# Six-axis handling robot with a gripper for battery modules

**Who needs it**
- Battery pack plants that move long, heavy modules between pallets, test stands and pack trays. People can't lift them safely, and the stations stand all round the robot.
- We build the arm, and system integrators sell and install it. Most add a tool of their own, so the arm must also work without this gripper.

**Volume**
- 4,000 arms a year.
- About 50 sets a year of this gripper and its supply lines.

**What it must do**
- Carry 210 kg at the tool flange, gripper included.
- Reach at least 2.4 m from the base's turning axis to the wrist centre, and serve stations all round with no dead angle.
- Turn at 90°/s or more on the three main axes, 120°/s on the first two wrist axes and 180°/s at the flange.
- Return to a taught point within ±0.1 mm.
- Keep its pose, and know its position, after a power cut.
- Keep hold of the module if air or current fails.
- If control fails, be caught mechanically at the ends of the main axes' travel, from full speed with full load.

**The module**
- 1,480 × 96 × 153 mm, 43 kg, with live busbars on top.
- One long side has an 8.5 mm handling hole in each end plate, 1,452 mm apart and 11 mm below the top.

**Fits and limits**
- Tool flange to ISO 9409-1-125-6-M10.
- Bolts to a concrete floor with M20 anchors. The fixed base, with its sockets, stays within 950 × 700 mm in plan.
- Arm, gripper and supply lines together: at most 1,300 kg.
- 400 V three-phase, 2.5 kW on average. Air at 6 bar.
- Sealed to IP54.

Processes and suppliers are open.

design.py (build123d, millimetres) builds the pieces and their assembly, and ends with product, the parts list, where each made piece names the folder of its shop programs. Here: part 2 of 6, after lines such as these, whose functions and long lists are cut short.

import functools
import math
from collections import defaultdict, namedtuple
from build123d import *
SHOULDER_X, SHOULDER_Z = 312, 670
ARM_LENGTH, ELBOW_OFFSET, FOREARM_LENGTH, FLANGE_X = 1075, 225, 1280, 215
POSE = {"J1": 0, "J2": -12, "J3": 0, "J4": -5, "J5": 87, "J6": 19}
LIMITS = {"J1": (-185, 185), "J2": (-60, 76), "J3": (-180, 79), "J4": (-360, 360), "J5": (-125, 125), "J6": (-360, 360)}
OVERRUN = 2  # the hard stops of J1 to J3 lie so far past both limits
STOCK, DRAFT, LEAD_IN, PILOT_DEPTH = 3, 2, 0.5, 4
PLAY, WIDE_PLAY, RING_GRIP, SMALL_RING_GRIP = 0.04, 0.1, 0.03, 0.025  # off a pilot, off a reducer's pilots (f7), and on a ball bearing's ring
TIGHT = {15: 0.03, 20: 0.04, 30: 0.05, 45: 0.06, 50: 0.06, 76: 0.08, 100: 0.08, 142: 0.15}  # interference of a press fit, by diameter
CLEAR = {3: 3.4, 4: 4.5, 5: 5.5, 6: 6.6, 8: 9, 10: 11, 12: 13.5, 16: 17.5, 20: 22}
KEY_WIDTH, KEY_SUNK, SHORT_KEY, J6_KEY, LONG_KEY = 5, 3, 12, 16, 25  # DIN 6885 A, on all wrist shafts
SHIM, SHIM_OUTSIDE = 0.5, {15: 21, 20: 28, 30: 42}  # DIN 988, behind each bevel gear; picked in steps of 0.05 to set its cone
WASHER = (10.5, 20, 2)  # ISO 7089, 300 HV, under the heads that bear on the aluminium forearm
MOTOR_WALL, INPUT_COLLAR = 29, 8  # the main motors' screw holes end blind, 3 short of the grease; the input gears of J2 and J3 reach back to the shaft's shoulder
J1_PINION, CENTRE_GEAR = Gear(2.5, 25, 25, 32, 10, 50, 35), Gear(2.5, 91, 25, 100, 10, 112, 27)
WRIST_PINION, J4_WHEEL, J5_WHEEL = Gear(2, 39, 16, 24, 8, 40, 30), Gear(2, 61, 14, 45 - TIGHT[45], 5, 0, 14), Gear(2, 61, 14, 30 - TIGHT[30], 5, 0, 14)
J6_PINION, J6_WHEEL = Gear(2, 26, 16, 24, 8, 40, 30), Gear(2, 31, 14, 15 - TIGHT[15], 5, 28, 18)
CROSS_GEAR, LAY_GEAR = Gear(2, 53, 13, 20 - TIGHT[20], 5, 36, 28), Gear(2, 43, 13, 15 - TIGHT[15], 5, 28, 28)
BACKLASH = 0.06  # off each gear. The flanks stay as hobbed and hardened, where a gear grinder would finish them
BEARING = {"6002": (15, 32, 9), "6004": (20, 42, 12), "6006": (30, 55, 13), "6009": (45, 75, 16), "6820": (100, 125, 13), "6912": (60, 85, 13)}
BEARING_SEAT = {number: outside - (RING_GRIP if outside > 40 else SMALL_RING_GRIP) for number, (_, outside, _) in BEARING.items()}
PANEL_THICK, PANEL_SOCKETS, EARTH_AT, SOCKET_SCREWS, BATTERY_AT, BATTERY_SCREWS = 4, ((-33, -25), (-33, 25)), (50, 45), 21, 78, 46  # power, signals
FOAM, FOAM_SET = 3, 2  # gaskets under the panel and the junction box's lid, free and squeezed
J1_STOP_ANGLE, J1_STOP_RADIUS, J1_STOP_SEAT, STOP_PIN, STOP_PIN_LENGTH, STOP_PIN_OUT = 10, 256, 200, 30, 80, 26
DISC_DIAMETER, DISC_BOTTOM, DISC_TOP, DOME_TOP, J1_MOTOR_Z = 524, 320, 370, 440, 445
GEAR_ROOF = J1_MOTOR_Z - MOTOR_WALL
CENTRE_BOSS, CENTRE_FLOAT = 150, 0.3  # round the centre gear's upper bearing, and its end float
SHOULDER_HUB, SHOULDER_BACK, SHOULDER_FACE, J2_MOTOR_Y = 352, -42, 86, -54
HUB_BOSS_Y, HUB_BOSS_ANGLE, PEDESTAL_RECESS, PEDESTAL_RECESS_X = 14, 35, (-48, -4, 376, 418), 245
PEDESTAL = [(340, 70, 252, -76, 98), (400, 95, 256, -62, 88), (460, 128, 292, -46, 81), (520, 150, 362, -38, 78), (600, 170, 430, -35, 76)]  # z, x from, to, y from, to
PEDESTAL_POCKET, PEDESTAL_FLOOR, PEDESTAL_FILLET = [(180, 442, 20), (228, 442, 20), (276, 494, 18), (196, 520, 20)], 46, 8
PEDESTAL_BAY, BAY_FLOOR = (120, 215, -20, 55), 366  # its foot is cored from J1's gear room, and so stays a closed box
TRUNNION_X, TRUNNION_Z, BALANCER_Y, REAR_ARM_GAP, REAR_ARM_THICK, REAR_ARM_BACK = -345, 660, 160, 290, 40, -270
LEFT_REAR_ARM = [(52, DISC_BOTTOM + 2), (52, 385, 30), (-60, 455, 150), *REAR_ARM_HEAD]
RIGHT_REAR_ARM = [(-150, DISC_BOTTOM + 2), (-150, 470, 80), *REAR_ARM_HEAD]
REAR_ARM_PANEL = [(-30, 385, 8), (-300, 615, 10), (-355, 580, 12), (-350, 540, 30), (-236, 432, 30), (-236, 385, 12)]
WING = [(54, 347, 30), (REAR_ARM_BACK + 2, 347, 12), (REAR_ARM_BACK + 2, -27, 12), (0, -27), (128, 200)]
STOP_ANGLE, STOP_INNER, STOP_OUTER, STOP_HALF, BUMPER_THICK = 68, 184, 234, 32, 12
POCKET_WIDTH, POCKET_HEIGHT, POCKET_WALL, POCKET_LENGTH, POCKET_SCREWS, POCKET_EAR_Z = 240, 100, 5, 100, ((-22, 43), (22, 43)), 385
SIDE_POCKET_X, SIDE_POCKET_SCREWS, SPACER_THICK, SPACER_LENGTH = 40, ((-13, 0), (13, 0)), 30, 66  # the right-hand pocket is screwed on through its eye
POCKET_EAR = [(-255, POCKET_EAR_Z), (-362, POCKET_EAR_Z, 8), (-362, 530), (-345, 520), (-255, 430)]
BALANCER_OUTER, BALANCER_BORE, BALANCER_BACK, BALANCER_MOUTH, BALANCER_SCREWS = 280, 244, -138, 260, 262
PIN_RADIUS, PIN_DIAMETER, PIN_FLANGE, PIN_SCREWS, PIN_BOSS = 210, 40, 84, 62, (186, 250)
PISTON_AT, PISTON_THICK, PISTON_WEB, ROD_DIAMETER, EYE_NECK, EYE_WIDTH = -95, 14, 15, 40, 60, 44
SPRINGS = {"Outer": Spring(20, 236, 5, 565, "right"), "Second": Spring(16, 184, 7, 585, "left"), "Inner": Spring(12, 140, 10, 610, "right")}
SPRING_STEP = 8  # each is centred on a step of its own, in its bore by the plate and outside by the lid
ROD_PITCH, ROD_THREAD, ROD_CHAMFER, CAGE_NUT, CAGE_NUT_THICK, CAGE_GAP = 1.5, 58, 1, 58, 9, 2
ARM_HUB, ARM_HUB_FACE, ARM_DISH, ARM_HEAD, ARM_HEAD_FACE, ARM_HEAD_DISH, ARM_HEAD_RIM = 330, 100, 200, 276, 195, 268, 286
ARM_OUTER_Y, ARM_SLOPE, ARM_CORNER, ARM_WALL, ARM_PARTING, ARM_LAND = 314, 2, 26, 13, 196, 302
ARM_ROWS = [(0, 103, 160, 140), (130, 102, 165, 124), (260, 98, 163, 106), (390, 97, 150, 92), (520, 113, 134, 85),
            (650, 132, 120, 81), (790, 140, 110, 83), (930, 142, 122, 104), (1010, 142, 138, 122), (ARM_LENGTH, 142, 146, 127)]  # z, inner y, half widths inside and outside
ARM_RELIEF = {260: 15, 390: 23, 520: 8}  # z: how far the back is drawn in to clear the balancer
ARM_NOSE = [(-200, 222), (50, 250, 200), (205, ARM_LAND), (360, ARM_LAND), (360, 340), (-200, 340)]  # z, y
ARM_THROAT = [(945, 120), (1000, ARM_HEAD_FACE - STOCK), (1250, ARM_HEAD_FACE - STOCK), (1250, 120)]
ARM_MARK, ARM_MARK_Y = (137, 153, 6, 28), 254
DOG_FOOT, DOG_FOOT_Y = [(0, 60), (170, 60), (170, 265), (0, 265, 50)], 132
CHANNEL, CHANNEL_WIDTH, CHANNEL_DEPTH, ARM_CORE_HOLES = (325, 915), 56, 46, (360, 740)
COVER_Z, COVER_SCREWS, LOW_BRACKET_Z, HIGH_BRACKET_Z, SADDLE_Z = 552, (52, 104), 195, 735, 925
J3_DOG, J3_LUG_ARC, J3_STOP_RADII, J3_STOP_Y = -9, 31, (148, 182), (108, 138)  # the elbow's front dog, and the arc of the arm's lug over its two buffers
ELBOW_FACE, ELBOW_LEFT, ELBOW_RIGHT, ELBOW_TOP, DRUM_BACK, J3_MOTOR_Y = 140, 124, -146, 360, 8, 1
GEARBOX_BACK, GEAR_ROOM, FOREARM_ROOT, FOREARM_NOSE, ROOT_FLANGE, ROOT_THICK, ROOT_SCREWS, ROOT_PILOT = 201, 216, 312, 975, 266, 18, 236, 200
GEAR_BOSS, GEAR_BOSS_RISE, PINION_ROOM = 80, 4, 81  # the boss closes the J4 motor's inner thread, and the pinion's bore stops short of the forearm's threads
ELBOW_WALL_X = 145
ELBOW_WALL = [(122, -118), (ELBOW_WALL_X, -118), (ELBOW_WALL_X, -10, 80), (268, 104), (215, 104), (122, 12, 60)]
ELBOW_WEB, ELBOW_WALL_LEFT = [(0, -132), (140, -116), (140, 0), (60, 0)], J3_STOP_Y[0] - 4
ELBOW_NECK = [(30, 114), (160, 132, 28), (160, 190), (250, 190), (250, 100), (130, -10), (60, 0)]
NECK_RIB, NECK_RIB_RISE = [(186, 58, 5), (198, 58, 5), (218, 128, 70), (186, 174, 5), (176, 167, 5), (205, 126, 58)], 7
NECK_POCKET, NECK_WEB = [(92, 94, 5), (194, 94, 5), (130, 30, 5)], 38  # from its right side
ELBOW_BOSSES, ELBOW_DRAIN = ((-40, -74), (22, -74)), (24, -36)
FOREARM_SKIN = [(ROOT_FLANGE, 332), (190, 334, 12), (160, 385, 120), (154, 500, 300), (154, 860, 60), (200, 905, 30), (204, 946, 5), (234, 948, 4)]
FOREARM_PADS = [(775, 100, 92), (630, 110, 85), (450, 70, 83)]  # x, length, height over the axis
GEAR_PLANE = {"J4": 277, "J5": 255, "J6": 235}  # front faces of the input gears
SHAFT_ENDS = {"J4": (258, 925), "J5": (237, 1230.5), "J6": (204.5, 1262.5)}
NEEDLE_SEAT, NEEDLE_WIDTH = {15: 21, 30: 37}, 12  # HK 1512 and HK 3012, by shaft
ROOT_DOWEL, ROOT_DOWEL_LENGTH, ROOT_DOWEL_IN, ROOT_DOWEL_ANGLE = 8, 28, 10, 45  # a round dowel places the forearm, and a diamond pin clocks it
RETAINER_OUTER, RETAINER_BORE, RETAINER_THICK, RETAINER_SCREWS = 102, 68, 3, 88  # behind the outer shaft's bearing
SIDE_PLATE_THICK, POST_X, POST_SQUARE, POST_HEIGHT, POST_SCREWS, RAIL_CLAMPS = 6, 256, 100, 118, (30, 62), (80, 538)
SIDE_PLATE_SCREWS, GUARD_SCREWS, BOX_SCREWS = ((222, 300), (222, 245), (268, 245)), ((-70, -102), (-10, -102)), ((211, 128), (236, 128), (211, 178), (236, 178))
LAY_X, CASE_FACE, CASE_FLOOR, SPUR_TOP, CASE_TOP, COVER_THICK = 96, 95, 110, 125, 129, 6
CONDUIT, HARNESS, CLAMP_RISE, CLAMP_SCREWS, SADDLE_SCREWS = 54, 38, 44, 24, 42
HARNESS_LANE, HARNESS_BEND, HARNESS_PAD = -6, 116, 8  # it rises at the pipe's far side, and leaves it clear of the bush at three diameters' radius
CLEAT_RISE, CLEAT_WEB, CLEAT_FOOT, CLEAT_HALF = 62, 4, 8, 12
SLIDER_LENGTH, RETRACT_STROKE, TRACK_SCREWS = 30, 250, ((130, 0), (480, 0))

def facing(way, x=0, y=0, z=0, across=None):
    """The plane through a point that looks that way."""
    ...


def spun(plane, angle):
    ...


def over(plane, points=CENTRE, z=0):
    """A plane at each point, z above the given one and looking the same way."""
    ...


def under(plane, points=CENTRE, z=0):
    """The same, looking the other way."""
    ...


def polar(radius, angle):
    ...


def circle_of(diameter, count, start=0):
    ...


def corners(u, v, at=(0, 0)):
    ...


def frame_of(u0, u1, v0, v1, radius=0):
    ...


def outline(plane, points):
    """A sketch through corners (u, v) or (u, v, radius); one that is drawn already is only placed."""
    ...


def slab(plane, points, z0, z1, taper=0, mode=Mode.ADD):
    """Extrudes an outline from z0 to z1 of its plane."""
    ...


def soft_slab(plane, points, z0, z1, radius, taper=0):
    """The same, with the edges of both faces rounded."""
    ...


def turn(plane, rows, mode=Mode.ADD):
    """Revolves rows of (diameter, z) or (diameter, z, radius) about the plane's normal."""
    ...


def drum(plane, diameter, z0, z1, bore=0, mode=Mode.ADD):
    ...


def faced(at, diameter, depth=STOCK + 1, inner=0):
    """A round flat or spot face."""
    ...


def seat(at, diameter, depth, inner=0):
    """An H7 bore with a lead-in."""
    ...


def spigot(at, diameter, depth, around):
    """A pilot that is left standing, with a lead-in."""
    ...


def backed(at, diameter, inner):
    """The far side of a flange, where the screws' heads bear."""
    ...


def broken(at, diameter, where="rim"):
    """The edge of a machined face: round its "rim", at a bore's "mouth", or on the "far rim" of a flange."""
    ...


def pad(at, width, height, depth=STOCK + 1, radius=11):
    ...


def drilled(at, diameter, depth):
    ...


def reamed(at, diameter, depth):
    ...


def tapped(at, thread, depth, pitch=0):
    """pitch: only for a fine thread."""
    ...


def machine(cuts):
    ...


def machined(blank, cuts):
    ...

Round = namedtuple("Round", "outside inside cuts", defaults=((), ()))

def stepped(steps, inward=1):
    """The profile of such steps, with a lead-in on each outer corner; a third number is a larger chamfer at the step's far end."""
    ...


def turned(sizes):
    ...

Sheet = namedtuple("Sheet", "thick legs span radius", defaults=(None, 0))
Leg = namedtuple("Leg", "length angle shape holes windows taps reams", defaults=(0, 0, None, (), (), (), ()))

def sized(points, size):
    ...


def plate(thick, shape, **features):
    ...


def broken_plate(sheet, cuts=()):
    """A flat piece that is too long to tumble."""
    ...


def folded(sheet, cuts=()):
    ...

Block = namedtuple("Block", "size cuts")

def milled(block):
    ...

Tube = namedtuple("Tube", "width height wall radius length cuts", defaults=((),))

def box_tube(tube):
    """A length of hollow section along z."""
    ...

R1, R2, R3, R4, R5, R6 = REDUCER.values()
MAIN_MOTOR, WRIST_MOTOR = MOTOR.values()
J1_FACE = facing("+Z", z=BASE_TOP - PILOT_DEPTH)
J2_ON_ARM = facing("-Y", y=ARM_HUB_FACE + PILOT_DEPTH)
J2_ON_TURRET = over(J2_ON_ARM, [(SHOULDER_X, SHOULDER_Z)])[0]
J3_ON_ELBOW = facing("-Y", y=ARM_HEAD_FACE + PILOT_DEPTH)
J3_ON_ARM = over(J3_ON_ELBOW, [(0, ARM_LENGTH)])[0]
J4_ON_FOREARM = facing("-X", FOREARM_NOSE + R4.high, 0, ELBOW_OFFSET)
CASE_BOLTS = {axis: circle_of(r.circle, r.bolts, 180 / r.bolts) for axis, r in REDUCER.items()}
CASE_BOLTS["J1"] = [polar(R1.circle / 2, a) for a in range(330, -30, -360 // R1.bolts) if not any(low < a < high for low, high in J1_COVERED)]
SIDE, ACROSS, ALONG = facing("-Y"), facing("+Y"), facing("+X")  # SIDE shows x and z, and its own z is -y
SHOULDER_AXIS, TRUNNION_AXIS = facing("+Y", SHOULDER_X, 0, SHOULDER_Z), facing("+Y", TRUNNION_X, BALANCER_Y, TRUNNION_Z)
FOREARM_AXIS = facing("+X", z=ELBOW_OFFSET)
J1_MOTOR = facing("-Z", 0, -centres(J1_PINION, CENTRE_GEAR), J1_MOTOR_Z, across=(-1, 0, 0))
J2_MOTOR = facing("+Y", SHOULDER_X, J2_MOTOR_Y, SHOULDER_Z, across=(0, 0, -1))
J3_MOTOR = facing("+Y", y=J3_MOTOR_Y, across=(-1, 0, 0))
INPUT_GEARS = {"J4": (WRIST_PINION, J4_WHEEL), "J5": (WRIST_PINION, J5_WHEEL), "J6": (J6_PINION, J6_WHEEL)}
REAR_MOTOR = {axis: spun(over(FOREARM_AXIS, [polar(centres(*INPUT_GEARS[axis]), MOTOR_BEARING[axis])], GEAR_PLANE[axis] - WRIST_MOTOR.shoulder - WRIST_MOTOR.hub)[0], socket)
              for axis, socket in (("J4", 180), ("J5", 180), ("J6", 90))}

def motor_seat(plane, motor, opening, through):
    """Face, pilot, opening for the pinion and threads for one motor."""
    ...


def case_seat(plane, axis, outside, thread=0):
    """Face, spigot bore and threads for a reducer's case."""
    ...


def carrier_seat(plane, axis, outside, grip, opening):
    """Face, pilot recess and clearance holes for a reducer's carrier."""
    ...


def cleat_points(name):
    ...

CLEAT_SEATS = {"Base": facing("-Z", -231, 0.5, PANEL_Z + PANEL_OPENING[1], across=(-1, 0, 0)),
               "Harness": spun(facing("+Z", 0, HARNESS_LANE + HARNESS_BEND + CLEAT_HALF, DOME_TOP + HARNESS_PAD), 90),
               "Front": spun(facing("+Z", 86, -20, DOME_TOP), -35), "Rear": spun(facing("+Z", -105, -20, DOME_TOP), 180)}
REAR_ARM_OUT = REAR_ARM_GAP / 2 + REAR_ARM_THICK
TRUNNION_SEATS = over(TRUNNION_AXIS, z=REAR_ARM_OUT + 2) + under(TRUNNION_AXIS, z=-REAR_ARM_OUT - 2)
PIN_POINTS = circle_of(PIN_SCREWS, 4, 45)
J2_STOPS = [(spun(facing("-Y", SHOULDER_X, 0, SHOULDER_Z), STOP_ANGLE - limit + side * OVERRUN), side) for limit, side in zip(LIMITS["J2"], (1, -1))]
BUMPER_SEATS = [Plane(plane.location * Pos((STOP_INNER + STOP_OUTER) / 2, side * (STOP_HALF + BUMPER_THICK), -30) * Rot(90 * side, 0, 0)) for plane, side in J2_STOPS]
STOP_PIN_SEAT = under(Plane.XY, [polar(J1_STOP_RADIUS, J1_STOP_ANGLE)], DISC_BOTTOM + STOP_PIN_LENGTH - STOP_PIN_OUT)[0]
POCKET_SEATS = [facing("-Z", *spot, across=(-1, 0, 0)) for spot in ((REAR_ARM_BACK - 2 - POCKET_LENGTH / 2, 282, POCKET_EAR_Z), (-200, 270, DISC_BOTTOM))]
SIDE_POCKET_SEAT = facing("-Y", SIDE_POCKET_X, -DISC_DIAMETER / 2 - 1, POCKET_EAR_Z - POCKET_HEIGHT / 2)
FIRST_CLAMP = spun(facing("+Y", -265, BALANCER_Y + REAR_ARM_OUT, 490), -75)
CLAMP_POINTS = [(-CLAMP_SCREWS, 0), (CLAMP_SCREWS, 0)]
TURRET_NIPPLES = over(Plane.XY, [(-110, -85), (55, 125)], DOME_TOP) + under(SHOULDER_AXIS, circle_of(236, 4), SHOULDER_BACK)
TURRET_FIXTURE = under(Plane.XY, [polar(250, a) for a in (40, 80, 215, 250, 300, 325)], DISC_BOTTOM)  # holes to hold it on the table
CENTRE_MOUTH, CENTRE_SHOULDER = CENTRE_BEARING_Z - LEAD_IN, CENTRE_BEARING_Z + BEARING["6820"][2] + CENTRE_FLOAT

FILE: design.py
TURRET_CUTS = [
    *case_seat(J1_FACE, "J1", 460),
    faced(under(Plane.XY, z=CENTRE_MOUTH), CENTRE_BOSS + 12, inner=70),
    seat(under(Plane.XY, z=CENTRE_SHOULDER), BEARING["6820"][1] + PLAY / 2, CENTRE_SHOULDER - CENTRE_MOUTH, 70),  # G6: the ring slides in, for its load stands still in the turret
    faced(under(Plane.XY, z=428), 114, 3, 70),
    seat(over(Plane.XY, z=DOME_TOP - 10), 100, 10, 56),
    *motor_seat(J1_MOTOR, MAIN_MOTOR, 76, MOTOR_WALL + STOCK),
    faced(over(Plane.XY, CASE_BOLTS["J1"], DISC_TOP - 2), 22),
    drilled(under(Plane.XY, CASE_BOLTS["J1"], DISC_BOTTOM), CLEAR[R1.bolt], DISC_TOP - DISC_BOTTOM),
    faced(over(SHOULDER_AXIS, z=J2_ON_TURRET.origin.Y - R2.high + STOCK), R2.flange + 3, 32, R2.flange - 40),
    *case_seat(J2_ON_TURRET, "J2", R2.flange + 3, 23),
    *motor_seat(J2_MOTOR, MAIN_MOTOR, 76, MOTOR_WALL + STOCK),
    broken(over(SHOULDER_AXIS, z=SHOULDER_FACE), R2.flange + 3, "mouth"),
    faced(TRUNNION_SEATS, 100),
    broken(TRUNNION_SEATS, 90),
    seat([p.offset(-REAR_ARM_THICK - 3) for p in TRUNNION_SEATS], PIN_DIAMETER, REAR_ARM_THICK + 3),
    tapped([p for s in TRUNNION_SEATS for p in over(s, PIN_POINTS)], 8, 17),
    tapped([p for s in POCKET_SEATS for p in over(s, POCKET_SCREWS)] + over(SIDE_POCKET_SEAT, SIDE_POCKET_SCREWS), 12, 23),
    tapped(BUMPER_SEATS, 8, 14),
    seat([STOP_PIN_SEAT], STOP_PIN, STOP_PIN_LENGTH - STOP_PIN_OUT),
    tapped([p for name in ("Harness", "Front", "Rear") for p in over(CLEAT_SEATS[name], cleat_points(name))], 6, 14),
    drilled(over(FIRST_CLAMP, CLAMP_POINTS), CLEAR[8], REAR_ARM_THICK + 1),
    tapped(TURRET_NIPPLES, 8, 27),
    drilled(TURRET_FIXTURE, 8, 34),
]


@functools.cache
def turret_skin():
    left, right = -BALANCER_Y - REAR_ARM_OUT, -BALANCER_Y + REAR_ARM_OUT
    with BuildPart() as turret:
        turn(Plane.XY, [(0, DISC_BOTTOM - STOCK), (450, DISC_BOTTOM - STOCK), (456, DISC_BOTTOM), (DISC_DIAMETER, DISC_BOTTOM), (DISC_DIAMETER - 4, 350, 8), (486, 353, 4),
                        (476, DISC_TOP, 6), (376, DISC_TOP, 4), (360, DOME_TOP, 24), (0, DOME_TOP)])
        slab(Plane.XY, WING, DISC_BOTTOM, 348, DRAFT)
        soft_slab(SIDE, LEFT_REAR_ARM, left, left + REAR_ARM_THICK, 8)
        slab(facing("+Y", y=-left - 14), [(u, -v, r) for u, v, r in REAR_ARM_PANEL], 0, 15, mode=Mode.SUBTRACT)
        slab(CLEAT_SEATS["Harness"], sized(corners(CLEAT_HALF + 3, HARNESS + 2), 6), -HARNESS_PAD - 2, 0, DRAFT)
        slab(FIRST_CLAMP, frame_of(-38, 38, -19, 19, 10), -16, 0)
        soft_slab(SIDE, RIGHT_REAR_ARM, right - REAR_ARM_THICK, right, 8)
        for boss in TRUNNION_SEATS:
            turn(boss, [(0, -6), (94, -6), (88, STOCK), (0, STOCK)])
        loft([outline(Plane.XY.offset(z), frame_of(*sides, 30)) for z, *sides in PEDESTAL])
        turn(SHOULDER_AXIS, [(0, SHOULDER_BACK), (SHOULDER_HUB - 6, SHOULDER_BACK, 16), (SHOULDER_HUB, SHOULDER_FACE, 3), (0, SHOULDER_FACE)])
        slab(facing("+Z", SHOULDER_X, 0, SHOULDER_Z + SHOULDER_HUB / 2), frame_of(-45, 45, -20, 74, 6), -12, 0)  # land for the zero mark
        turn(Plane(Pos(SHOULDER_X, HUB_BOSS_Y, SHOULDER_Z) * Rot(0, HUB_BOSS_ANGLE, 0)).offset(SHOULDER_HUB / 2), [(0, -6), (34, -6), (24, 5, 3), (0, 5)])
        slab(facing("-Y", y=-DISC_DIAMETER / 2), frame_of(-45, SIDE_POCKET_X + POCKET_LENGTH / 2, DISC_BOTTOM + 1, 396, 6), -34, 1)  # land for the zero mark and the spacer
        slab(J2_MOTOR, frame_of(-86, 86, -86, 86, 14), -STOCK, 16)
        slab(J1_MOTOR, frame_of(-86, 86, -86, 86, 14), -STOCK, J1_MOTOR_Z - 345)
        for plane, side in J2_STOPS:
            face = side * (STOP_HALF + BUMPER_THICK)
            soft_slab(plane, [(150, face), (STOP_OUTER + 8, face, 8), (STOP_OUTER + 4, side * 72, 12), (90, side * 135)], -72, 28, 6)
        soft_slab(spun(Plane.XY, J1_STOP_ANGLE), frame_of(215, 288, -24, 24, 14), DISC_BOTTOM + 1, 455, 8)  # lug for J1's stop pin
        slab(SIDE, POCKET_EAR, left + 5, left + REAR_ARM_THICK - 5)
    return turret.part


@functools.cache
def turret_casting():
    with BuildPart() as turret:
        add(turret_skin())
        turn(Plane.XY, [(0, 300), (R1.body - 5, 300), (R1.body - 5, 355), (330, 358, 6), (324, GEAR_ROOF, 14), (CENTRE_BOSS + 6, GEAR_ROOF),
                        (CENTRE_BOSS, CENTRE_MOUTH - STOCK), (88, CENTRE_MOUTH - STOCK), (88, 460), (0, 460)], Mode.SUBTRACT)
        drum(J1_MOTOR, 84, J1_MOTOR_Z - GEAR_ROOF + 1, 72, mode=Mode.SUBTRACT)
        slab(Plane.XY, frame_of(-52, 52, -210, -120, 16), BAY_FLOOR, GEAR_ROOF - 2, mode=Mode.SUBTRACT)
        turn(J2_ON_TURRET, [(0, 0), (R2.flange - 3, 0), (R2.flange - 3, R2.high - STOCK), (R2.body - 5, R2.high - STOCK), (R2.body - 5, R2.height + 4, 10), (0, R2.height + 4)], Mode.SUBTRACT)
        with BuildPart(mode=Mode.SUBTRACT):
            soft_slab(SIDE, PEDESTAL_POCKET, -PEDESTAL_FLOOR, 90, PEDESTAL_FILLET)
            soft_slab(Plane.XY, frame_of(*PEDESTAL_BAY, 20), BAY_FLOOR, GEAR_ROOF - 2, PEDESTAL_FILLET)
        slab(ALONG, frame_of(*PEDESTAL_RECESS, 10), PEDESTAL_RECESS_X, SHOULDER_X, mode=Mode.SUBTRACT)
    return turret.part


def make_turret():
    return machined(turret_casting(), TURRET_CUTS)


POCKET_FACE = facing("+Y", -POCKET_WIDTH / 2, -POCKET_HEIGHT / 2, POCKET_LENGTH / 2, across=(0, 0, 1))
POCKET_SIDE = facing("+X", -POCKET_WIDTH / 2, 0, POCKET_LENGTH / 2, across=(0, 0, 1))
POCKET_EYE = pad([facing("+X", POCKET_WIDTH / 2 - POCKET_WALL - 1, 0, POCKET_LENGTH / 2)], 30, 50, POCKET_WALL + 1, 15)
FORK_POCKET = Tube(POCKET_WIDTH, POCKET_HEIGHT, POCKET_WALL, 8, POCKET_LENGTH,
                   [drilled(under(POCKET_FACE, POCKET_SCREWS) + under(POCKET_SIDE, SIDE_POCKET_SCREWS), CLEAR[12], POCKET_WALL + 1),
                    drilled(over(POCKET_FACE, POCKET_SCREWS, POCKET_HEIGHT), 19.5, POCKET_WALL + 1), POCKET_EYE])
POCKET_SPACER = Block((POCKET_LENGTH, SPACER_THICK, SPACER_LENGTH), [drilled(over(Plane.XY, SIDE_POCKET_SCREWS, SPACER_LENGTH), CLEAR[12], SPACER_LENGTH + 1)])


def make_fork_pocket():
    return box_tube(FORK_POCKET)


def make_pocket_spacer():
    return milled(POCKET_SPACER)


# ================================================================ balancer, along z from its trunnions
BUSH_SEATS = over(ACROSS, z=REAR_ARM_GAP / 2 - 1) + under(ACROSS, z=1 - REAR_ARM_GAP / 2)
LID_POINTS, LID_THICK, LID_BOSS = circle_of(BALANCER_SCREWS, 12, 15), 18, 66
LID_RECESS = len(SPRINGS) * SPRING_STEP
LID_HOLLOW = [(0, -28), (222, -28), (228, -STOCK), (100, LID_RECESS - STOCK), (0, LID_RECESS - STOCK)]
SHELL_VENTS = under(Plane.XY, circle_of(170, 4, 45), BALANCER_BACK - 4)
SHELL_CUTS = [
    drilled(SHELL_VENTS, 8, 20),
    faced(over(Plane.XY, z=BALANCER_MOUTH), BALANCER_OUTER + 16, inner=BALANCER_BORE - 20),
    broken(over(Plane.XY, z=BALANCER_MOUTH), BALANCER_OUTER),
    tapped(over(Plane.XY, LID_POINTS, BALANCER_MOUTH), 8, 20),
    faced(BUSH_SEATS, 104),
    seat([p.offset(-26) for p in BUSH_SEATS], PIN_DIAMETER + 4, 26),
]
LID_CUTS = [
    faced(under(Plane.XY), BALANCER_OUTER + 10),
    faced(over(Plane.XY, z=LID_BOSS), 100),
    seat(over(Plane.XY, z=LID_RECESS - 1), ROD_DIAMETER + 4, LID_BOSS - LID_RECESS + 1),
    *[seat(under(Plane.XY, z=k * SPRING_STEP), spring.outside + 2, SPRING_STEP) for k, spring in enumerate(SPRINGS.values(), 1)],
    faced(over(Plane.XY, z=LID_THICK), BALANCER_OUTER + 10, inner=BALANCER_SCREWS - 18),
    drilled(over(Plane.XY, LID_POINTS, LID_THICK), CLEAR[8], LID_THICK + 1),
]
PIN_SPAN = math.dist((TRUNNION_X, TRUNNION_Z), [a + b for a, b in zip((SHOULDER_X, SHOULDER_Z), polar(PIN_RADIUS, 180 - POSE["J2"]))])
ROD_LENGTH = round(PIN_SPAN - EYE_NECK - PISTON_AT - PISTON_WEB)
SPRING_BACK = PIN_SPAN - EYE_NECK - ROD_LENGTH - PISTON_WEB
SPRING_LENGTH = BALANCER_MOUTH + SPRING_STEP - SPRING_BACK
ROD_CUTS = [tapped(under(Plane.XY), 20, 40), tapped(over(Plane.XY, z=ROD_LENGTH), 24, 42)]
LEAST_SPAN = math.dist((TRUNNION_X, TRUNNION_Z), (SHOULDER_X, SHOULDER_Z)) - PIN_RADIUS
CAGE_AT = BALANCER_MOUTH + LID_BOSS + CAGE_GAP + PIN_SPAN - LEAST_SPAN
SPRING_PLATE = Round([(232, PISTON_THICK), *[(spring.outside - 2 * spring.wire - 1, PISTON_THICK + k * SPRING_STEP) for k, spring in enumerate(SPRINGS.values(), 1)]],
                     [(33, PISTON_THICK), (CLEAR[20], PISTON_THICK + PISTON_WEB), (ROD_DIAMETER + 0.2, PISTON_THICK + LID_RECESS)])
PIN_HOLES = [drilled(under(Plane.XY, PIN_POINTS), CLEAR[8], 11)]
TRUNNION_PIN = Round([(PIN_FLANGE, 10), (PIN_DIAMETER - PLAY, 73, 1)], cuts=PIN_HOLES)
ROD_PIN = Round([(PIN_FLANGE, 10), (PIN_DIAMETER - PLAY, 126, 1)], cuts=PIN_HOLES)


@functools.cache
def shell_skin():
    with BuildPart() as shell:
        turn(Plane.XY, [(0, BALANCER_BACK - 4), (BALANCER_OUTER, BALANCER_BACK - 4, 42), (BALANCER_OUTER, BALANCER_MOUTH + 2), (0, BALANCER_MOUTH + 7)])
        for boss in BUSH_SEATS:
            turn(boss, [(0, -20), (112, -20), (90, STOCK), (0, STOCK)])
    return shell.part


@functools.cache
def shell_casting():
    with BuildPart() as shell:
        add(shell_skin())
        turn(Plane.XY, [(0, BALANCER_BACK + 10), (BALANCER_BORE, BALANCER_BACK + 14, 22), (BALANCER_BORE, BALANCER_MOUTH + 10), (0, BALANCER_MOUTH + 10)], Mode.SUBTRACT)
    return shell.part


def make_balancer_shell():
    return machined(shell_casting(), SHELL_CUTS)


def lid_casting():
    with BuildPart() as lid:
        turn(Plane.XY, [(0, -STOCK), (BALANCER_OUTER, -STOCK), (BALANCER_OUTER - 1, LID_THICK + 2), (BALANCER_BORE - 2, LID_THICK + STOCK), (104, LID_RECESS + 22, 10),
                        (84, LID_BOSS + STOCK), (0, LID_BOSS + STOCK)])
        turn(Plane.XY, LID_HOLLOW, Mode.SUBTRACT)
    return lid.part


def make_balancer_lid():
    return machined(lid_casting(), LID_CUTS)


def make_balancer_rod():
    with BuildPart() as rod:
        drum(Plane.XY, ROD_DIAMETER - PLAY, 0, ROD_LENGTH)  # f7, for the wrapped bush
        chamfer(rod.edges().sort_by(Axis.Z)[-1], ROD_CHAMFER)
        machine(ROD_CUTS)
    return rod.part


def make_spring_plate():
    return turned(SPRING_PLATE)


def coil_room(wire, outside, *_):
    with BuildPart() as spring:
        drum(Plane.XY, outside, 0, SPRING_LENGTH, outside - 2 * wire)
    return spring.part


def make_outer_spring():
    return coil_room(*SPRINGS["Outer"])


def make_second_spring():
    return coil_room(*SPRINGS["Second"])


def make_inner_spring():
    return coil_room(*SPRINGS["Inner"])


def make_trunnion_pin():
    return turned(TRUNNION_PIN)


def make_rod_pin():
    return turned(ROD_PIN)


# ================================================================ lower arm
ARM_FLANK = Plane(Pos(0, ARM_OUTER_Y, 0) * Rot(ARM_SLOPE, 0, 0) * facing("+Y", across=(0, 0, 1)).location)  # u up the arm, v forward
HEAD_AXIS, PIN_AXIS = facing("+Y", z=ARM_LENGTH), facing("+Y", -PIN_RADIUS)
COVER_POINTS = corners(*COVER_SCREWS[::-1])
LOW_BRACKET_POINTS, HIGH_BRACKET_POINTS = [(12, -55), (12, -115)], [(14, -50), (14, 50)]
LOW_BRACKET_SEAT, HIGH_BRACKET_SEAT = facing("+Y", 40, ARM_LAND, LOW_BRACKET_Z), over(ARM_FLANK, [(HIGH_BRACKET_Z, 0)])[0]
COVER_SEAT, SADDLE_SEAT = over(ARM_FLANK, [(COVER_Z, 0), (SADDLE_Z, 0)])
SADDLE_POINTS = [(0, -SADDLE_SCREWS), (0, SADDLE_SCREWS)]
ARM_NIPPLES = over(ACROSS, z=ARM_DISH + STOCK) + over(HEAD_AXIS, z=ARM_HEAD_DISH + 10)
ARM_EARTH = over(ARM_FLANK, [(COVER_Z + 140, -44)])[0]
# The faces of J3's two buffers, and the side of each on which the lug lies
J3_STOPS = [(spun(facing("-Y", z=ARM_LENGTH), J3_DOG - LIMITS["J3"][1] - OVERRUN - arc), side) for arc, side in ((0, -1), (J3_LUG_ARC, 1))]
J3_BUMPER_SEATS = [Plane(plane.location * Pos(sum(J3_STOP_RADII) / 2, side * BUMPER_THICK, -sum(J3_STOP_Y) / 2) * Rot(90 * side, 0, 0)) for plane, side in J3_STOPS]
J3_LUG = [(p.origin.X, p.origin.Z, 2) for plane, side in J3_STOPS for p in over(plane, [(radius, side * BUMPER_THICK) for radius in J3_STOP_RADII[::side]])]
ARM_CUTS = [
    *carrier_seat(J2_ON_ARM, "J2", ARM_HUB + 4, ARM_DISH - ARM_HUB_FACE, 130),
    *carrier_seat(J3_ON_ARM, "J3", R3.flange + 6, ARM_HEAD_DISH - ARM_HEAD_FACE, 96),
    faced(over(ACROSS, z=ARM_DISH), 222, inner=158),
    faced(over(HEAD_AXIS, z=ARM_HEAD_DISH), 204, inner=108),
    faced(over(PIN_AXIS, z=PIN_BOSS[1]), 96),
    seat(over(PIN_AXIS, z=PIN_BOSS[0] - 1), PIN_DIAMETER, PIN_BOSS[1] - PIN_BOSS[0] + 1),
    tapped(over(PIN_AXIS, PIN_POINTS, PIN_BOSS[1]), 8, 17),
    tapped(over(COVER_SEAT, COVER_POINTS) + over(SADDLE_SEAT, SADDLE_POINTS) + [ARM_EARTH], 6, 16),
    tapped(J3_BUMPER_SEATS, 8, 14),
    tapped(over(LOW_BRACKET_SEAT, LOW_BRACKET_POINTS) + over(HIGH_BRACKET_SEAT, HIGH_BRACKET_POINTS), 8, 17),
    tapped(ARM_NIPPLES, 8, 34),
]


def arm_section(z, inner, wide, narrow, wall=0):
    outer, radius = ARM_OUTER_Y - z * math.tan(math.radians(ARM_SLOPE)) - wall, ARM_CORNER - wall
    back = wall + ARM_RELIEF.get(z, 0)
    return outline(Plane.XY.offset(z), [(back - wide, inner + wall, radius), (wide - wall, inner + wall, radius), (narrow - wall, outer, radius), (wall - narrow, outer, radius)])


@functools.cache
def arm_skin():
    with BuildPart() as arm:
        loft([arm_section(*row) for row in ARM_ROWS])
        turn(ACROSS, [(0, ARM_HUB_FACE - STOCK), (ARM_HUB, ARM_HUB_FACE - STOCK), (ARM_HUB - 22, 300), (0, 300)])
        slab(ALONG, [(y, z, *r) for z, y, *r in ARM_NOSE], -200, 200, mode=Mode.SUBTRACT)
        slab(ALONG, [(y, z) for z, y in ARM_THROAT], -200, 200, mode=Mode.SUBTRACT)
        turn(HEAD_AXIS, [(0, 100), (R3.flange + 20, 100), (R3.flange + 10, ARM_HEAD_FACE - STOCK), (0, ARM_HEAD_FACE - STOCK)], Mode.SUBTRACT)
        turn(HEAD_AXIS, [(0, ARM_HEAD_FACE - STOCK), (ARM_HEAD, ARM_HEAD_FACE - STOCK), (ARM_HEAD - 22, ARM_HEAD_RIM, 12), (0, ARM_HEAD_RIM)])
        soft_slab(ACROSS, [(-110, -95), (-PIN_RADIUS - 50, -40, 44), (-PIN_RADIUS - 50, 40, 44), (-110, 95)], PIN_BOSS[0], 230, 4, DRAFT)  # lug for the balancer
        slab(facing("-Z", y=ARM_PARTING), frame_of(-34, 34, 0, 24), 140, ARM_HUB / 2 + 1)  # where the gate is cut off
        soft_slab(ACROSS, frame_of(*ARM_MARK, 5), ARM_DISH + 30, ARM_MARK_Y, 2, DRAFT)  # lug for the zero mark
        turn(PIN_AXIS, [(0, 220), (90, 220), (86, PIN_BOSS[1] + STOCK), (0, PIN_BOSS[1] + STOCK)])
        soft_slab(spun(SIDE, STOP_ANGLE), frame_of(STOP_INNER, STOP_OUTER, -STOP_HALF, STOP_HALF, 8), -112, 25, 5)  # J2 stop dog
        slab(SIDE, J3_LUG, -ARM_HEAD_FACE + 2 * STOCK, -J3_STOP_Y[0])
        turn(ACROSS, [(0, ARM_DISH + STOCK), (250, ARM_DISH + STOCK, 12), (296, 320), (0, 320)], Mode.SUBTRACT)
        turn(HEAD_AXIS, [(0, ARM_HEAD_DISH + 10), (60, ARM_HEAD_DISH + 10, 4), (72, ARM_HEAD_DISH + STOCK, 4), (214, ARM_HEAD_DISH + STOCK, 4), (228, 300), (0, 300)], Mode.SUBTRACT)
        loft([outline(ARM_FLANK.offset(z), frame_of(CHANNEL[0] + ramp, CHANNEL[1] - ramp, -half, half, 20))
              for z, ramp, half in ((-CHANNEL_DEPTH, 70, CHANNEL_WIDTH / 2 - 3), (2, 0, CHANNEL_WIDTH / 2))], mode=Mode.SUBTRACT)
    return arm.part

@functools.cache
def arm_core():
    with BuildPart() as core:
        loft([arm_section(*row, ARM_WALL) for row in ARM_ROWS])
        slab(ALONG, [(60, 190), (230, 190, 30), (320, 250), (320, 900), (60, 900)], -200, 200, mode=Mode.INTERSECT)
        wall = CHANNEL_WIDTH / 2 + ARM_WALL - 2
        slab(ARM_FLANK, frame_of(CHANNEL[0] - ARM_WALL, ARM_LENGTH, -wall, wall, 30), -CHANNEL_DEPTH - ARM_WALL, 0, mode=Mode.SUBTRACT)
        for z in ARM_CORE_HOLES:
            drum(facing("+Y", z=z), 70, 60, 180)
    return core.part


@functools.cache
def arm_casting():
    with BuildPart() as arm:
        add(arm_skin())
        with BuildPart(mode=Mode.SUBTRACT):
            add(arm_core())
            turn(ACROSS, [(228, 116, 10), (300, 116, 10), (290, ARM_DISH - 12, 10), (228, ARM_DISH - 12, 10)])
            slab(ACROSS, frame_of(-112, 112, -205, -120, 14), 117, ARM_DISH - 13)
            slab(SIDE, DOG_FOOT, -DOG_FOOT_Y, -ARM_HUB_FACE, mode=Mode.SUBTRACT)
        slab(ACROSS, [(-108, -222, 10), (108, -222, 10), (122, -98, 6), (70, -140), (0, -156), (-70, -140), (-122, -98, 6)], 180, 246, mode=Mode.SUBTRACT)
        turn(ACROSS, [(0, 90), (140, 90), (126, ARM_DISH - 18, 16), (0, ARM_DISH - 18)], Mode.SUBTRACT)  # grease rooms
        turn(HEAD_AXIS, [(210, 208, 6), (246, 208, 6), (238, ARM_HEAD_DISH - 12, 6), (210, ARM_HEAD_DISH - 12, 6)], Mode.SUBTRACT)
        slab(HEAD_AXIS, [(-88, 190, 8), (88, 190, 8), (96, 66, 4), (48, 104), (0, 114), (-48, 104), (-96, 66, 4)], 214, 247, mode=Mode.SUBTRACT)
        turn(HEAD_AXIS, [(0, 185), (104, 185), (100, ARM_HEAD_DISH - 14, 12), (0, ARM_HEAD_DISH - 14)], Mode.SUBTRACT)
    return arm.part


def make_lower_arm():
    return machined(arm_casting(), ARM_CUTS)


HARNESS_COVER = plate(2, frame_of(-122, 122, -61, 61, 5), holes=sized(COVER_POINTS, CLEAR[6]))
LOW_CLAMP_AT, HIGH_CLAMP_AT = (96, -18), (42, -74)
LOW_BRACKET = Sheet(5, [Leg(36, holes=sized(LOW_BRACKET_POINTS, CLEAR[8])),
                        Leg(angle=90, shape=[(0, -132), (26, -132, 6), (34, -40, 24), (136, -36, 6), (136, 0, 6), (0, 0)],
                            holes=[(LOW_CLAMP_AT[0] + u, LOW_CLAMP_AT[1], CLEAR[8]) for u, _ in CLAMP_POINTS])], (-132, 0), 6)
HIGH_BRACKET = Sheet(5, [Leg(40, holes=sized(HIGH_BRACKET_POINTS, CLEAR[8])),
                         Leg(176, 26, windows=[[(24, -86, 8), (152, -86, 8), (152, 40, 8), (24, 40, 8)]]),
                         Leg(angle=-26, shape=[(0, -112), (62, -112, 6), (62, -36, 10), (24, 0, 10), (24, 66, 6), (0, 66)],
                             holes=[(HIGH_CLAMP_AT[0], HIGH_CLAMP_AT[1] + u, CLEAR[8]) for u, _ in CLAMP_POINTS])], (-112, 66), 6)


def make_harness_cover():
    return folded(HARNESS_COVER)


def make_low_bracket():
    return folded(LOW_BRACKET)


def make_high_bracket():
    return folded(HIGH_BRACKET)


# ================================================================ elbow housing and forearm
ROOT_POINTS, ROOT_DOWELS = circle_of(ROOT_SCREWS, 12), circle_of(ROOT_SCREWS + 12, 2, ROOT_DOWEL_ANGLE)
POST_SEAT = facing("+Z", POST_X, 0, ELBOW_TOP)
SIDE_PLATE_SEAT, GUARD_SEAT, BOX_SEAT = facing("-Y", y=ELBOW_LEFT + SIDE_PLATE_THICK), facing("+X", ELBOW_WALL_X), facing("-Y", y=ELBOW_RIGHT)
ELBOW_NIPPLES = under(ACROSS, circle_of(208, 4), DRUM_BACK)
GEAR_ROOM_PORTS = over(BOX_SEAT, [(268, 200), (268, 285)])
DRAIN_SEAT = over(GUARD_SEAT, [ELBOW_DRAIN], STOCK)[0]
ELBOW_FIXTURE = under(ALONG, [(106, 326), (84, 344)], GEARBOX_BACK + 1)  # holes to hold it on the table
ELBOW_CUTS = [
    *case_seat(J3_ON_ELBOW, "J3", R3.flange + 8, 28),
    *motor_seat(J3_MOTOR, MAIN_MOTOR, 76, MOTOR_WALL + STOCK),
    faced(over(FOREARM_AXIS, z=FOREARM_ROOT), ROOT_FLANGE + 12, inner=ROOT_PILOT - 44),
    seat(over(FOREARM_AXIS, z=FOREARM_ROOT - 8), ROOT_PILOT, 8, ROOT_PILOT - 44),
    faced(over(FOREARM_AXIS, z=GEAR_ROOM + GEAR_BOSS_RISE), GEAR_BOSS + 2 * STOCK),
    faced(over(FOREARM_AXIS, z=GEAR_ROOM), J6_WHEEL.hub + 2 * STOCK, GEAR_BOSS_RISE),  # room for the J6 wheel's hub
    seat(over(FOREARM_AXIS, z=GEAR_ROOM - NEEDLE_WIDTH), NEEDLE_SEAT[15], NEEDLE_WIDTH),
    faced(over(FOREARM_AXIS, z=SHAFT_ENDS["J6"][0] - 1.5), 17, 2),  # room for the inner shaft to grow
    *[cut for axis in ("J6", "J5", "J4") for cut in motor_seat(REAR_MOTOR[axis], WRIST_MOTOR, 2 * INPUT_GEARS[axis][0].teeth + 8, PINION_ROOM)],
    tapped(over(FOREARM_AXIS, ROOT_POINTS, FOREARM_ROOT), 10, 23),
    tapped([DRAIN_SEAT], 8, 39),
    reamed(over(FOREARM_AXIS, ROOT_DOWELS, FOREARM_ROOT), ROOT_DOWEL, ROOT_DOWEL_IN + 2),
    tapped(over(POST_SEAT, corners(*POST_SCREWS)), 8, 16),
    tapped(under(SIDE_PLATE_SEAT, SIDE_PLATE_SCREWS, SIDE_PLATE_THICK) + over(BOX_SEAT, BOX_SCREWS), 6, 12),
    tapped(GEAR_ROOM_PORTS, 8, 25),
    tapped(over(GUARD_SEAT, GUARD_SCREWS), 6, 25),
    tapped(ELBOW_NIPPLES, 8, 26),
    drilled(ELBOW_FIXTURE, 8, 92),
]


@functools.cache
def elbow_skin():
    with BuildPart() as elbow:
        slab(ALONG, frame_of(ELBOW_RIGHT, ELBOW_LEFT, 88, ELBOW_TOP - 2, 28), GEARBOX_BACK + 1, 292)
        fillet(elbow.faces().sort_by(Axis.X)[-1].edges(), 10)
        drum(FOREARM_AXIS, ROOT_FLANGE + 2, 284, FOREARM_ROOT + STOCK)
        slab(POST_SEAT, frame_of(-46, 46, -76, 76, 12), -40, 0)
        for motor in REAR_MOTOR.values():
            slab(motor, frame_of(-64, 64, -64, 64, 12), -STOCK, GEARBOX_BACK + 4 - motor.origin.X)
        turn(ACROSS, [(0, DRUM_BACK), (262, DRUM_BACK, 10), (268, 92, 10), (R3.flange, 102, 4), (R3.flange, ELBOW_FACE + STOCK), (0, ELBOW_FACE + STOCK)])
        slab(facing("-X", -R3.flange / 2), frame_of(DRUM_BACK + 5, ELBOW_FACE - 4, -24, 24, 6), -24, 0.5)  # land for the zero mark
        slab(J3_MOTOR, frame_of(-86, 86, -86, 86, 14), -STOCK, 10)
        drum(FOREARM_AXIS, 44, GEARBOX_BACK - 2.5, GEAR_ROOM)  # behind the inner shaft's bearing
        soft_slab(SIDE, ELBOW_NECK, 1 - ELBOW_LEFT, -DRUM_BACK - 2, 6)
        soft_slab(SIDE, NECK_RIB, -ELBOW_LEFT - NECK_RIB_RISE, NECK_RIB_RISE - ELBOW_LEFT, 3)
        soft_slab(SIDE, ELBOW_WEB, 2 - ELBOW_WALL_LEFT, -70, 6)
        soft_slab(SIDE, ELBOW_WALL, -ELBOW_WALL_LEFT, 106, 6)
        for boss in over(GUARD_SEAT, ELBOW_BOSSES):
            turn(boss, [(0, -4), (26, -4), (22, 10, 4), (0, 10)])
        drum(DRAIN_SEAT, 20, -8, 0)
        back_dog, reach = J3_DOG - J3_LUG_ARC + LIMITS["J3"][0] - LIMITS["J3"][1] - 2 * OVERRUN, J3_STOP_RADII[1] + 4
        soft_slab(SIDE, [polar(128, J3_DOG), (*polar(reach, J3_DOG), 5), (reach, 10, 6), (128, 30)], -J3_STOP_Y[1], -58, 3)  # J3's stop dogs
        soft_slab(SIDE, [polar(128, back_dog), (*polar(reach, back_dog), 5), (*polar(reach, back_dog - 8), 6), polar(128, back_dog - 30)], -J3_STOP_Y[1], 6 - J3_STOP_Y[0], 3)
    return elbow.part


@functools.cache
def elbow_casting():
    with BuildPart() as elbow:
        add(elbow_skin())
        turn(FOREARM_AXIS, [(0, GEAR_ROOM), (ROOT_PILOT - 30, GEAR_ROOM, 10), (ROOT_PILOT - 12, 300), (ROOT_PILOT - 12, 330), (0, 330)], Mode.SUBTRACT)
        slab(ALONG, frame_of(ELBOW_RIGHT + 20, ELBOW_LEFT - 20, 104, ELBOW_TOP - 24, 44), GEAR_ROOM + 4, 278, mode=Mode.SUBTRACT)
        drum(FOREARM_AXIS, GEAR_BOSS, GEAR_ROOM, GEAR_ROOM + GEAR_BOSS_RISE + STOCK)
        for axis, motor in REAR_MOTOR.items():
            drum(motor, 2 * INPUT_GEARS[axis][0].teeth, -STOCK, GEAR_ROOM + 8 - motor.origin.X, mode=Mode.SUBTRACT)
        slab(SIDE, NECK_POCKET, NECK_WEB - ELBOW_LEFT, 0, mode=Mode.SUBTRACT)
        turn(J3_ON_ELBOW, [(0, 40), (R3.body - 5, 40), (R3.body - 5, R3.height + 4, 4), (0, R3.height + 4)], Mode.SUBTRACT)
    return elbow.part


def make_elbow_housing():
    return machined(elbow_casting(), ELBOW_CUTS)


FOREARM_BACK = FOREARM_ROOT - 6
FOREARM_NIPPLE = facing("+Z", 930, 0, ELBOW_OFFSET + 106)
FOREARM_PORTS = under(FOREARM_AXIS, circle_of(110, 4, 45), FOREARM_BACK - 5)  # holes to hold it on the table, plugged afterwards
PLUG_THREADS = tapped([port.offset(-12) for port in FOREARM_PORTS], 10, 11, pitch=1)
BULKHEAD_X, BULKHEAD_SEAT, BULKHEAD_THICK = 910, 142, 14  # its seal keeps the wrist's grease out of the tube
BULKHEAD = Round([(BULKHEAD_SEAT + TIGHT[BULKHEAD_SEAT], BULKHEAD_THICK)], [(68, BULKHEAD_THICK - 8), (80, BULKHEAD_THICK)])
RETAINER_SEAT, RETAINER_POINTS = under(FOREARM_AXIS, z=FOREARM_BACK)[0], circle_of(RETAINER_SCREWS, 4)
BEARING_RETAINER = plate(RETAINER_THICK, Circle(RETAINER_OUTER / 2).face(), holes=sized(RETAINER_POINTS, CLEAR[5]) + [(0, 0, RETAINER_BORE)])
FOREARM_CUTS = [
    drilled(FOREARM_PORTS, 8, 40),
    drilled(FOREARM_PORTS, 14, 12),
    faced(under(FOREARM_AXIS, z=FOREARM_BACK), ROOT_PILOT + 14, 7, 50),
    spigot(under(FOREARM_AXIS, z=FOREARM_ROOT), ROOT_PILOT - 2 * WIDE_PLAY, FOREARM_ROOT - FOREARM_BACK, ROOT_FLANGE + 10),  # dowel and diamond pin centre it
    seat(under(FOREARM_AXIS, z=FOREARM_BACK + 16), BEARING_SEAT["6009"], 16),
    tapped(over(RETAINER_SEAT, RETAINER_POINTS), 5, 15),
    *case_seat(J4_ON_FOREARM, "J4", 244, 19),
    faced(over(FOREARM_AXIS, z=BULKHEAD_X), BULKHEAD_SEAT + 6, inner=100),
    seat(over(FOREARM_AXIS, z=BULKHEAD_X - BULKHEAD_THICK), BULKHEAD_SEAT, BULKHEAD_THICK, 100),
    backed(under(FOREARM_AXIS, z=FOREARM_ROOT + ROOT_THICK), ROOT_FLANGE + 2, ROOT_SCREWS - WASHER[1] - 2),
    broken(under(FOREARM_AXIS, z=FOREARM_ROOT), ROOT_FLANGE),
    broken(under(FOREARM_AXIS, z=FOREARM_ROOT + ROOT_THICK), ROOT_FLANGE, "far rim"),
    broken(over(FOREARM_AXIS, z=FOREARM_NOSE), FOREARM_SKIN[-1][0]),
    drilled(under(FOREARM_AXIS, ROOT_POINTS, FOREARM_ROOT), CLEAR[10], ROOT_THICK + 1),
    reamed(under(FOREARM_AXIS, ROOT_DOWELS, FOREARM_BACK), ROOT_DOWEL, ROOT_THICK + 10),
    tapped([facing("+Z", x + side * (length / 2 - 18), 0, ELBOW_OFFSET + rise) for x, length, rise in FOREARM_PADS[:2] for side in (-1, 1)], 8, 10),
    tapped([FOREARM_NIPPLE], 8, 19),
]


@functools.cache
def forearm_skin():
    with BuildPart() as forearm:
        turn(FOREARM_AXIS, [(0, FOREARM_BACK - 5), (ROOT_PILOT + 5, FOREARM_BACK - 2), (ROOT_PILOT + 6, FOREARM_ROOT - STOCK), (ROOT_FLANGE, FOREARM_ROOT - 2),
                            *FOREARM_SKIN, (FOREARM_SKIN[-1][0], FOREARM_NOSE + 2), (0, FOREARM_NOSE + 5)])
        for x, length, rise in FOREARM_PADS:
            for way in ("-Y", "+Y"):
                slab(facing(way, x, 0, ELBOW_OFFSET + rise - 14), frame_of(-length / 2, length / 2, -14, 14, 6), 0, 20, 1)
        turn(FOREARM_NIPPLE, [(0, -12), (34, -12), (22, 0), (0, 0)])
    return forearm.part


FOREARM_HOLLOW = [(0, 240), (68, 240), (68, 330), (150, 334, 10), (136, 400, 100), (136, BULKHEAD_X + STOCK),
                  (R4.body - 5, BULKHEAD_X + STOCK, 6), (R4.body - 5, 1050), (0, 1050)]


@functools.cache
def forearm_casting():
    with BuildPart() as forearm:
        add(forearm_skin())
        turn(FOREARM_AXIS, FOREARM_HOLLOW, Mode.SUBTRACT)
    return forearm.part


def make_forearm():
    return machined(forearm_casting(), [*FOREARM_CUTS, PLUG_THREADS])


def make_bearing_retainer():
    return folded(BEARING_RETAINER)


def make_bulkhead():
    return turned(BULKHEAD)


SPARE_POINTS = [(50, 345), (120, 342)]  # screws close the threads for the user's equipment
# The harness's saddle hangs askew under a shelf, so that the loop still leaves it clear of the lower arm with J3 at -180
SHELF_Z, SHELF_BACK, SHELF_FRONT, SHELF_BEND, ELBOW_SADDLE, SADDLE_SKEW = 228, 150, 206, 6, (58, 214), 30
SIDE_PLATE_OUTLINE = [(280, SHELF_Z, 6), (280, 320, 6), (200, 356, 10), (30, 364, 6), (46, 242, 10), (SHELF_BACK, SHELF_Z, 0)]
SHELF_OUTLINE = [(0, SHELF_BACK), (18, SHELF_BACK, 10), (117, 221, 6), (94, 261, 6), (10, SHELF_FRONT, 10), (0, SHELF_FRONT)]
SHELF_SEAT = spun(facing("+Z", *ELBOW_SADDLE, SIDE_PLATE_THICK), 90 + SADDLE_SKEW)
SIDE_PLATE = Sheet(SIDE_PLATE_THICK, [
    Leg(shape=[(SHELF_Z - z, x, radius) for x, z, radius in SIDE_PLATE_OUTLINE], holes=[(SHELF_Z - z, x, CLEAR[6]) for x, z in SIDE_PLATE_SCREWS],
        taps=[(SHELF_Z - z, x, 6) for x, z in SPARE_POINTS]),
    Leg(angle=-90, shape=SHELF_OUTLINE, taps=[(p.origin.X, p.origin.Y, 6) for p in over(SHELF_SEAT, SADDLE_POINTS)])], (SHELF_BACK, SHELF_FRONT), SHELF_BEND)
GUARD_DROP, GUARD_LEFT = 174, 96
MOTOR_GUARD = Sheet(3, [Leg(GUARD_DROP, shape=[(GUARD_DROP, GUARD_LEFT), (122, GUARD_LEFT, 5), (122, 50, 5), (88, 46, 5), (88, -112, 4), (-40, -112, 8), (-40, -244, 5), (GUARD_DROP, -244)],
                            holes=[(-z, y, CLEAR[6]) for y, z in GUARD_SCREWS]),
                        Leg(angle=-90, shape=[(0, -244), (230, -244, 20), (230, 40, 20), (60, GUARD_LEFT, 20), (0, GUARD_LEFT)])], (-244, GUARD_LEFT), 3)
# The junction box: back wall, floor and front wall of one sheet, two ends welded in, and a lid on a gasket
BOX_X, BOX_FLOOR, BOX_SIDE, BOX_WALL, BOX_SPAN, BOX_END_THICK, BOX_LID_THICK = 176, 72, 72, 3, (-126, 200), 10, 5
BOX_DEPTH, BOX_GLAND, BOX_SOCKET, BOX_EARTH_AT = BOX_SIDE + 2 * BOX_WALL, (38, 28), (30, -72), (24, -80)
BLOCK_AT, BLOCK_WIDTH, BLOCK_HEIGHT, BLOCK_ENDS, BLOCK_POINTS = 42, 40, 50, (-10, 116), [(0, 0), (0, 100)]
ENTRY_AT, ENTRY_SCREWS, ENTRY_THICK = (BOX_SIDE - BLOCK_AT, 80), (16, 44), 14
ENTRY_ROWS = {"J3": -27, "J6": -9, "J4": 9, "J5": 27}
BOX_LID_POINTS = [(u, v) for u in (8, BOX_FLOOR - 8) for v in (BOX_SPAN[0] + BOX_END_THICK / 2, BOX_SPAN[1] - BOX_END_THICK / 2)]
JUNCTION_BOX = Sheet(BOX_WALL, [
    Leg(BOX_SIDE, windows=[sized(corners(19, 36, ENTRY_AT), 3)], taps=sized(corners(*ENTRY_SCREWS, ENTRY_AT), 4)),
    Leg(BOX_FLOOR, 90, holes=sized([(x - BOX_X, z) for x, z in BOX_SCREWS] + [BOX_EARTH_AT], CLEAR[6]) + [(*BOX_GLAND, 41)], taps=sized(corners(SOCKET_SCREWS, SOCKET_SCREWS, BOX_GLAND), 3)),
    Leg(BOX_SIDE, 90, holes=[(*BOX_SOCKET, 41)] + [(BLOCK_AT, z, CLEAR[4]) for _, z in BLOCK_POINTS], taps=sized(corners(SOCKET_SCREWS, SOCKET_SCREWS, BOX_SOCKET), 3))], BOX_SPAN, BOX_WALL)
BOX_END = plate(BOX_END_THICK, [(-BOX_WALL, BOX_WALL, 3.5), (BOX_FLOOR + BOX_WALL, BOX_WALL, 3.5), (BOX_FLOOR + BOX_WALL, BOX_DEPTH), (-BOX_WALL, BOX_DEPTH)])
BOX_END_CUTS = [tapped([facing("+Y", u, BOX_DEPTH, BOX_END_THICK / 2) for u, _ in BOX_LID_POINTS[::2]], 5, 12)]
BOX_LID = plate(BOX_LID_THICK, frame_of(-8, BOX_FLOOR + 8, BOX_SPAN[0] - 3, BOX_SPAN[1] + 3, 4), holes=sized(BOX_LID_POINTS, CLEAR[5]))
BOX_GASKET = plate(FOAM, BOX_LID.legs[0].shape, holes=BOX_LID.legs[0].holes, windows=[frame_of(0, BOX_FLOOR, BOX_SPAN[0] + 13, BOX_SPAN[1] - 13, 4)])
POST_FOOT = plate(6, frame_of(-54, 54, -75, 75, 8), holes=sized(corners(*POST_SCREWS), CLEAR[8]) + [(0, 0, 20)])
POST = Tube(POST_SQUARE, POST_SQUARE, 4, 8, POST_HEIGHT)
RAIL = plate(6, frame_of(-40, 590, -42, 42, 10), holes=[(x, u, CLEAR[8]) for x in RAIL_CLAMPS for u, _ in CLAMP_POINTS] + [(POST_X, 0, 20)] + sized(TRACK_SCREWS, CLEAR[5]))


def make_side_plate():
    return folded(SIDE_PLATE)


def make_motor_guard():
    return folded(MOTOR_GUARD)


def make_junction_box():
    return folded(JUNCTION_BOX)


def make_box_end():
    return folded(BOX_END, BOX_END_CUTS)


def make_box_lid():
    return broken_plate(BOX_LID)


def make_box_gasket():
    return folded(BOX_GASKET)


def make_post_foot():
    return folded(POST_FOOT)


def make_post():
    return box_tube(POST)


def make_rail():
    return broken_plate(RAIL)


# ================================================================ gears and shafts
def keyway_top(bore, key):
    return round(bore) / 2 + (2.3 if key == KEY_WIDTH else 3.3)  # DIN 6885


def keyed_bore(bore, key, z0, z1, plain=0):
    """plain: a length from z0 that the keyway doesn't reach."""
    turn(Plane.XY.offset(z0), [(0, 0), *stepped([(bore, z1 - z0)], -1), (0, z1 - z0)], Mode.SUBTRACT)
    slab(Plane.XY, frame_of(0, keyway_top(bore, key), -key / 2, key / 2), z0 + plain, z1, mode=Mode.SUBTRACT)


def half_tooth(module, teeth, radius):
    """Half the angle that a 20 degree involute tooth takes up at a radius."""
    pitch, pressure = module * teeth / 2, math.radians(20)
    roll = math.acos(min(1, pitch * math.cos(pressure) / radius))
    return math.degrees((math.pi * module / 2 - BACKLASH) / (2 * pitch) + math.tan(pressure) - pressure - math.tan(roll) + roll)


def involute_teeth(gear):
    """The sketch of a spur gear, with a tooth on +x."""
    pitch = gear.module * gear.teeth / 2
    root, tip = pitch - 1.25 * gear.module, pitch + gear.module
    edges, step = [], 360 / gear.teeth
    for k in range(gear.teeth):
        rising, falling = ([polar(r, k * step + side * half_tooth(gear.module, gear.teeth, r)) for r in (root, pitch, tip)] for side in (-1, 1))
        edges += [Edge.make_three_point_arc(*rising), Edge.make_line(rising[2], falling[2]), Edge.make_three_point_arc(*falling[::-1]),
                  Edge.make_line(falling[0], polar(root, (k + 1) * step - half_tooth(gear.module, gear.teeth, root)))]
    return Face(Wire(edges))


def spur_gear(gear):
    with BuildPart() as wheel:
        extrude(involute_teeth(gear), amount=gear.face, dir=(0, 0, 1))
        if gear.hub:
            drum(Plane.XY, gear.hub, gear.face, gear.length)
        keyed_bore(gear.bore, gear.key, 0, gear.length)
    return wheel.part


def make_j1_pinion():
    return spur_gear(J1_PINION)


def make_centre_gear():
    return spur_gear(CENTRE_GEAR)


def make_wrist_pinion():
    return spur_gear(WRIST_PINION)


def make_j6_pinion():
    return spur_gear(J6_PINION)


def make_j4_wheel():
    return spur_gear(J4_WHEEL)


def make_j5_wheel():
    return spur_gear(J5_WHEEL)


def make_j6_wheel():
    return spur_gear(J6_WHEEL)


def make_cross_gear():
    return spur_gear(CROSS_GEAR)


def make_lay_gear():
    return spur_gear(LAY_GEAR)


def key_seat(diameter, z):
    """The floor of a keyway on the +x side of a shaft."""
    return facing("+X", diameter / 2 - KEY_SUNK, 0, z, across=(0, 0, 1))


def keyways(diameter, keys):
    return [pad([key_seat(diameter, z)], length, KEY_WIDTH, KEY_SUNK + 0.5, KEY_WIDTH / 2) for z, length in keys]


Shaft = namedtuple("Shaft", "outer bore length keys clips")


def shaft_of(outer, bore, ends, keys, clips):
    """keys: their middles and lengths; clips: the face that each circlip bears on, and the side of it on which it lies. Both are counted from where the ends are."""
    return Shaft(outer, bore, ends[1] - ends[0], [(z - ends[0], length) for z, length in keys], [(z - ends[0], side) for z, side in clips])


def astride(front, width):
    """The circlips before and behind a wheel or bearing."""
    return [(front, 1), (front - width, -1)]


WHEEL_KEY = {axis: (GEAR_PLANE[axis] - wheel.length / 2, J6_KEY if wheel.hub else SHORT_KEY) for axis, (_, wheel) in INPUT_GEARS.items()}
WHEEL_CLIPS = {axis: astride(GEAR_PLANE[axis], wheel.face) for axis, (_, wheel) in INPUT_GEARS.items()}
SPUR_KEY, SPUR_FOOT = (SPUR_TOP - CROSS_GEAR.length / 2, LONG_KEY), SPUR_TOP - CROSS_GEAR.length - SHIM
